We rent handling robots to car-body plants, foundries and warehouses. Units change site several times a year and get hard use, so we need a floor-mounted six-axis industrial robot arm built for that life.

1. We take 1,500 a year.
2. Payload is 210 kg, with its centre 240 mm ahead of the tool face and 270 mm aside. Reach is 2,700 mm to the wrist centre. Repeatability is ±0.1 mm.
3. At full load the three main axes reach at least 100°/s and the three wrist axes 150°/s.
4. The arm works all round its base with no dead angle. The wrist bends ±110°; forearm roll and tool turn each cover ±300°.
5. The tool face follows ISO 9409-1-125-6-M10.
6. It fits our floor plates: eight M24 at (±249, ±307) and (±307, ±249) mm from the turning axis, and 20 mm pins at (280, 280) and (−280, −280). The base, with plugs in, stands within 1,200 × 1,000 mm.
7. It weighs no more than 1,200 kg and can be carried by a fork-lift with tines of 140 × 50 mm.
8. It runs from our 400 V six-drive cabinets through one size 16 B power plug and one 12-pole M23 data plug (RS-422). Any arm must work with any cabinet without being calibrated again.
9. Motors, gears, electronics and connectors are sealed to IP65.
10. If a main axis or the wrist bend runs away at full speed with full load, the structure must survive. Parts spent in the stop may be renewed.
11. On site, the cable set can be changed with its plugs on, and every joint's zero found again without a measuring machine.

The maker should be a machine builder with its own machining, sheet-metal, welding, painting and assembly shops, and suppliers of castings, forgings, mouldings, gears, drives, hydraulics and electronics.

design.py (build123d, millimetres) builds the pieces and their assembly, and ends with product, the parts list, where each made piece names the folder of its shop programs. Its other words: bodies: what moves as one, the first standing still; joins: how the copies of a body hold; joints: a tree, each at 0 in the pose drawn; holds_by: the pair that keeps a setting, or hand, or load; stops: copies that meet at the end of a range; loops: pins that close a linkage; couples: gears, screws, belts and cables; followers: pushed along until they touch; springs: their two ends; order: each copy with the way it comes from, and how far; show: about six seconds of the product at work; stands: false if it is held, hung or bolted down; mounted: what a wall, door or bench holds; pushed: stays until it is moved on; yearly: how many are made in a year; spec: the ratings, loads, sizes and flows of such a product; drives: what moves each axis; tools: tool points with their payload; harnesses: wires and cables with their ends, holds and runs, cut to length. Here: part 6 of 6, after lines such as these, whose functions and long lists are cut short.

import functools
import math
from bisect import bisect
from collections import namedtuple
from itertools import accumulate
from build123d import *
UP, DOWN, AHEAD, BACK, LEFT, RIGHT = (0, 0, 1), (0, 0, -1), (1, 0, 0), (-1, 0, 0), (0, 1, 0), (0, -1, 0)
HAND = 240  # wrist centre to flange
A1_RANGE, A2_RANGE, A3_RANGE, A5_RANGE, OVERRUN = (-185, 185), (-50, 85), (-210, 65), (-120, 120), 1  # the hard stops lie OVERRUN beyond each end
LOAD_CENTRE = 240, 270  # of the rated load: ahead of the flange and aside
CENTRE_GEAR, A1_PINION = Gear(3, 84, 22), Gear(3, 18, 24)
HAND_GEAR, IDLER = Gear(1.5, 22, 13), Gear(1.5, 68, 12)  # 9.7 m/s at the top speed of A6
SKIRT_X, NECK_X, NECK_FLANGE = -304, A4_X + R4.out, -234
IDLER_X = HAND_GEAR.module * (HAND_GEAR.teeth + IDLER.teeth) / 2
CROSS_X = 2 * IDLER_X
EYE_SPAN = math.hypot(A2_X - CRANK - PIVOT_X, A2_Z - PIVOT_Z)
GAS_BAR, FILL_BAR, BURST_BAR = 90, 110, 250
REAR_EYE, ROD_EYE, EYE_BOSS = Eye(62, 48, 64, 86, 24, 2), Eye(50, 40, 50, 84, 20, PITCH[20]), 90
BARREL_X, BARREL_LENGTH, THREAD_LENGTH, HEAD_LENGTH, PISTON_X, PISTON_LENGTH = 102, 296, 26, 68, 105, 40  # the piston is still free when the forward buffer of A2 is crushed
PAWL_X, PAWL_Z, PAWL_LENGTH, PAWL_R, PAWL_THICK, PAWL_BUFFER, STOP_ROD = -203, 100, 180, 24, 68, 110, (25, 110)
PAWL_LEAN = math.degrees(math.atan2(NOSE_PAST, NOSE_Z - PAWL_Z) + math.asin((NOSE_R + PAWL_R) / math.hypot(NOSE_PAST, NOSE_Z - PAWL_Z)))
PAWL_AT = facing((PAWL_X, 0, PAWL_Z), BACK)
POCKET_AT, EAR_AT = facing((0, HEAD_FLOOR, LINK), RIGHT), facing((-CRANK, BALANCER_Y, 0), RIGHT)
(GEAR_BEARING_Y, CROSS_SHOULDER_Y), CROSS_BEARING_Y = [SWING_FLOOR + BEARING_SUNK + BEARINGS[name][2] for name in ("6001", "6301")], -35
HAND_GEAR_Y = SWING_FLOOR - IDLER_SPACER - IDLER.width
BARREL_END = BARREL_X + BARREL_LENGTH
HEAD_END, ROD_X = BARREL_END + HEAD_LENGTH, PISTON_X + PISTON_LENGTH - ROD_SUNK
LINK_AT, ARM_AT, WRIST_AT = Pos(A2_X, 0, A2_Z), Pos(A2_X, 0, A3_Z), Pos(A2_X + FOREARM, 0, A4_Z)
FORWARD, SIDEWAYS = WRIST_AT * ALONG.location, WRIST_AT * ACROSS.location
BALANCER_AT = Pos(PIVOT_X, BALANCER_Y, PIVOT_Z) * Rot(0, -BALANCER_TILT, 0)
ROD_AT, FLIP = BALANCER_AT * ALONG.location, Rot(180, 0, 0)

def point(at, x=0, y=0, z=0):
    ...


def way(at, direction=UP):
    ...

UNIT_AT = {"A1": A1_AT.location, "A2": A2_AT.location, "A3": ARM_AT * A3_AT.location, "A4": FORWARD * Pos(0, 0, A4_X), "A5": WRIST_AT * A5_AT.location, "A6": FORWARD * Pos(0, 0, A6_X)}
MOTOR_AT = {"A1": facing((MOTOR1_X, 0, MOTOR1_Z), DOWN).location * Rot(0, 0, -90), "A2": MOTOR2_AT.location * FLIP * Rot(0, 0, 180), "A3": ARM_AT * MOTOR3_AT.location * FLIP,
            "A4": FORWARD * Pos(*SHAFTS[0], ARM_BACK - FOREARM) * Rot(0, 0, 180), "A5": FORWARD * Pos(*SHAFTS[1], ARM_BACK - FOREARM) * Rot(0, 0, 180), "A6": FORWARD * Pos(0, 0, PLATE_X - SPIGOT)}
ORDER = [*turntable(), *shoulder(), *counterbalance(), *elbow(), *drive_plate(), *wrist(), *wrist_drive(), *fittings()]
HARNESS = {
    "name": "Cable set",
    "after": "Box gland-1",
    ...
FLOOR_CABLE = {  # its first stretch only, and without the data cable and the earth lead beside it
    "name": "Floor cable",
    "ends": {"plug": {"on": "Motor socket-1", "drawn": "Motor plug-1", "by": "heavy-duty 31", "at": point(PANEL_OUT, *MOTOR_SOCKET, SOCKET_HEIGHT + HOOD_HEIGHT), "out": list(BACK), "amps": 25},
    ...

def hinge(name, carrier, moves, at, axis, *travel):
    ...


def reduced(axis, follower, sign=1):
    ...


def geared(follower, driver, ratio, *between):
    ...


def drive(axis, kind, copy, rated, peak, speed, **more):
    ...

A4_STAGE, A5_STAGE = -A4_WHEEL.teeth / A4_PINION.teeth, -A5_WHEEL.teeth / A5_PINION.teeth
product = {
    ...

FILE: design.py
    "joints": [
        hinge("A1", "base", "column", UNIT_AT["A1"], UP, *A1_RANGE),
        hinge("A2", "column", "link", UNIT_AT["A2"], LEFT, *A2_RANGE),
        hinge("A3", "link", "forearm", UNIT_AT["A3"], LEFT, *A3_RANGE),
        hinge("A4", "forearm", "wrist", UNIT_AT["A4"], AHEAD, -350, 350),
        hinge("A5", "wrist", "swing frame", UNIT_AT["A5"], LEFT, *A5_RANGE),
        hinge("A6", "swing frame", "flange", UNIT_AT["A6"], AHEAD, -350, 350),
        hinge("A1 sun", "column", "A1 sun", UNIT_AT["A1"], UP),
        hinge("A1 rotor", "column", "A1 rotor", MOTOR_AT["A1"], UP),
        hinge("A2 rotor", "column", "A2 rotor", MOTOR_AT["A2"], LEFT),
        hinge("A3 rotor", "forearm", "A3 rotor", MOTOR_AT["A3"], LEFT),
        hinge("A4 sun", "forearm", "A4 sun", UNIT_AT["A4"], AHEAD),
        hinge("A4 rotor", "forearm", "A4 rotor", MOTOR_AT["A4"], AHEAD),
        hinge("A5 sun", "wrist", "A5 sun", UNIT_AT["A5"], LEFT),
        hinge("A5 tube", "wrist", "A5 tube", FORWARD * Pos(0, 0, NECK_X), AHEAD),
        hinge("A5 rotor", "forearm", "A5 rotor", MOTOR_AT["A5"], AHEAD),
        hinge("A5 shaft", "A5 rotor", "A5 shaft", MOTOR_AT["A5"], AHEAD),
        hinge("A6 sun", "swing frame", "A6 sun", UNIT_AT["A6"], AHEAD),
        hinge("cross shaft", "swing frame", "cross shaft", WRIST_AT * Pos(CROSS_X, GEAR_BEARING_Y, 0), LEFT),
        hinge("idler", "swing frame", "idler", WRIST_AT * Pos(IDLER_X, HAND_GEAR_Y + 6, 0), LEFT),
        hinge("axis shaft", "swing frame", "axis shaft", WRIST_AT * Pos(0, GEAR_BEARING_Y, 0), LEFT),
        hinge("A6 rotor", "forearm", "A6 rotor", MOTOR_AT["A6"], AHEAD),
        hinge("A6 races", "A6 rotor", "A6 races", MOTOR_AT["A6"], AHEAD),
        hinge("A6 shaft", "A6 races", "A6 shaft", MOTOR_AT["A6"], AHEAD),
        hinge("cylinder", "column", "cylinder", BALANCER_AT, LEFT),
        {"name": "stroke", "type": "slide", "on": "cylinder", "moves": "piston rod", "at": point(ROD_AT, z=HEAD_END), "axis": way(ROD_AT), "range": [BARREL_X - PISTON_X, BARREL_END - PISTON_X - PISTON_LENGTH]},
        hinge("trailing stop", "base", "stop pawl", PAWL_AT.offset(PAWL_THICK / 2).location, AHEAD, 0, 2 * PAWL_LEAN) | {"holds_by": "load"},  # it lies on one buffer until the nose throws it over
    ],
    "loops": [{"between": ["piston rod", "link"], "at": point(LINK_AT * EAR_AT.location), "axis": list(LEFT)}],
    "followers": [{"joint": "trailing stop", "between": ["Stop pawl-1", "Column-1"], "pushed": True}],
    "stops": [{"joint": "trailing stop", "at": 2 * PAWL_LEAN * k, "between": ["Stop pawl-1", f"Large buffer-{k + 1}"]} for k in (0, 1)],
    # The bellows only stretches with the rod and has no force; the spring is the gas in the accumulators
    "springs": [{"copy": "Bellows-1", "from": ["cylinder", point(ROD_AT, z=HEAD_END - 10)], "to": ["piston rod", point(ROD_AT, z=EYE_SPAN - ROD_EYE.reach - 1)]}],
    "couples": [
        reduced("A1", "A1 sun", -1), geared("A1 rotor", "A1 sun", -CENTRE_GEAR.teeth / A1_PINION.teeth, "A1 pinion-1", "Centre gear-1"),
        reduced("A2", "A2 rotor"),
        reduced("A3", "A3 rotor", -1),
        reduced("A4", "A4 sun"), geared("A4 rotor", "A4 sun", A4_STAGE, "A4 pinion-1", "A4 wheel-1"),
        reduced("A5", "A5 sun"), geared("A5 tube", "A5 sun", -1, "Large mitre gear-2", "Large mitre gear-1"), geared("A5 rotor", "A5 tube", A5_STAGE, "A5 pinion-1", "A5 wheel-1"),
        geared("A5 shaft", "A4", A5_STAGE, "A5 pinion-1", "A5 wheel-1"),
        reduced("A6", "A6 sun"), geared("cross shaft", "A6 sun", 1, "Small mitre gear-3", "Small mitre gear-1"), geared("idler", "cross shaft", -HAND_GEAR.teeth / IDLER.teeth, "A6 idler-1", "A6 spur gear-2"),
        geared("axis shaft", "idler", -IDLER.teeth / HAND_GEAR.teeth, "A6 spur gear-1", "A6 idler-1"), geared("A6 rotor", "axis shaft", 1, "Small mitre pinion-1", "Small mitre gear-2"),
        geared("A6 races", "A5", 1, "Small mitre pinion-1", "Small mitre gear-2"), geared("A6 shaft", "A4", 1, "Small mitre pinion-1", "Small mitre gear-2"),
    ],
    # Stretched out with 210 kg, A2 bears 10700 N m. The counterbalance takes 6600 of it, but the rating here is the motor's alone
    "drives": [drive("A1", "Main motor", 1, 4900, 12000, 123), drive("A2", "Main motor", 2, 5700, 15000, 115), drive("A3", "Main motor", 3, 5200, 11000, 112),
               drive("A4", "Wrist motor", 1, 1300, 3000, 179), drive("A5", "Wrist motor", 2, 1300, 2800, 172, **{"with": "A4"}), drive("A6", "A6 motor", 1, 600, 1500, 219, **{"with": "A5"})],
    "tools": [{"on": "Tool flange-1", "at": point(FORWARD, -LOAD_CENTRE[1], 0, HAND + LOAD_CENTRE[0]), "payload_kg": 210}],
    "harnesses": [HARNESS, FLOOR_CABLE],
    "order": ORDER,
    "show": [{"move": {"A1": -45, "A2": 40, "A3": 5, "A5": 45, "A6": 90}, "seconds": 1.5}, {"move": {"A1": -20, "A2": 0, "A3": -10, "A5": 100}, "seconds": 1},
             {"move": {"A1": 55, "A2": 25, "A3": -50, "A4": 180, "A5": -30, "A6": -180}, "seconds": 2}, {"move": {"A1": 0, "A2": 0, "A3": 0, "A4": 0, "A5": 0, "A6": 0}, "seconds": 1.5}],
    "stands": False,
    "mounted": ["Base-1"],
    # The mass is an estimate for this class. Motors, gear cases, resolver box, plugs and the sockets' backs are each sealed to IP65; the castings' hollows are open and drain.
    "spec": {"grams": 1070000, "volts": 400, "ip": 65, "mates": [["Tool flange-1", "PCD 125"]], "loads": [{"in": "Cylinder barrel-1", "bar": BURST_BAR}]},
}
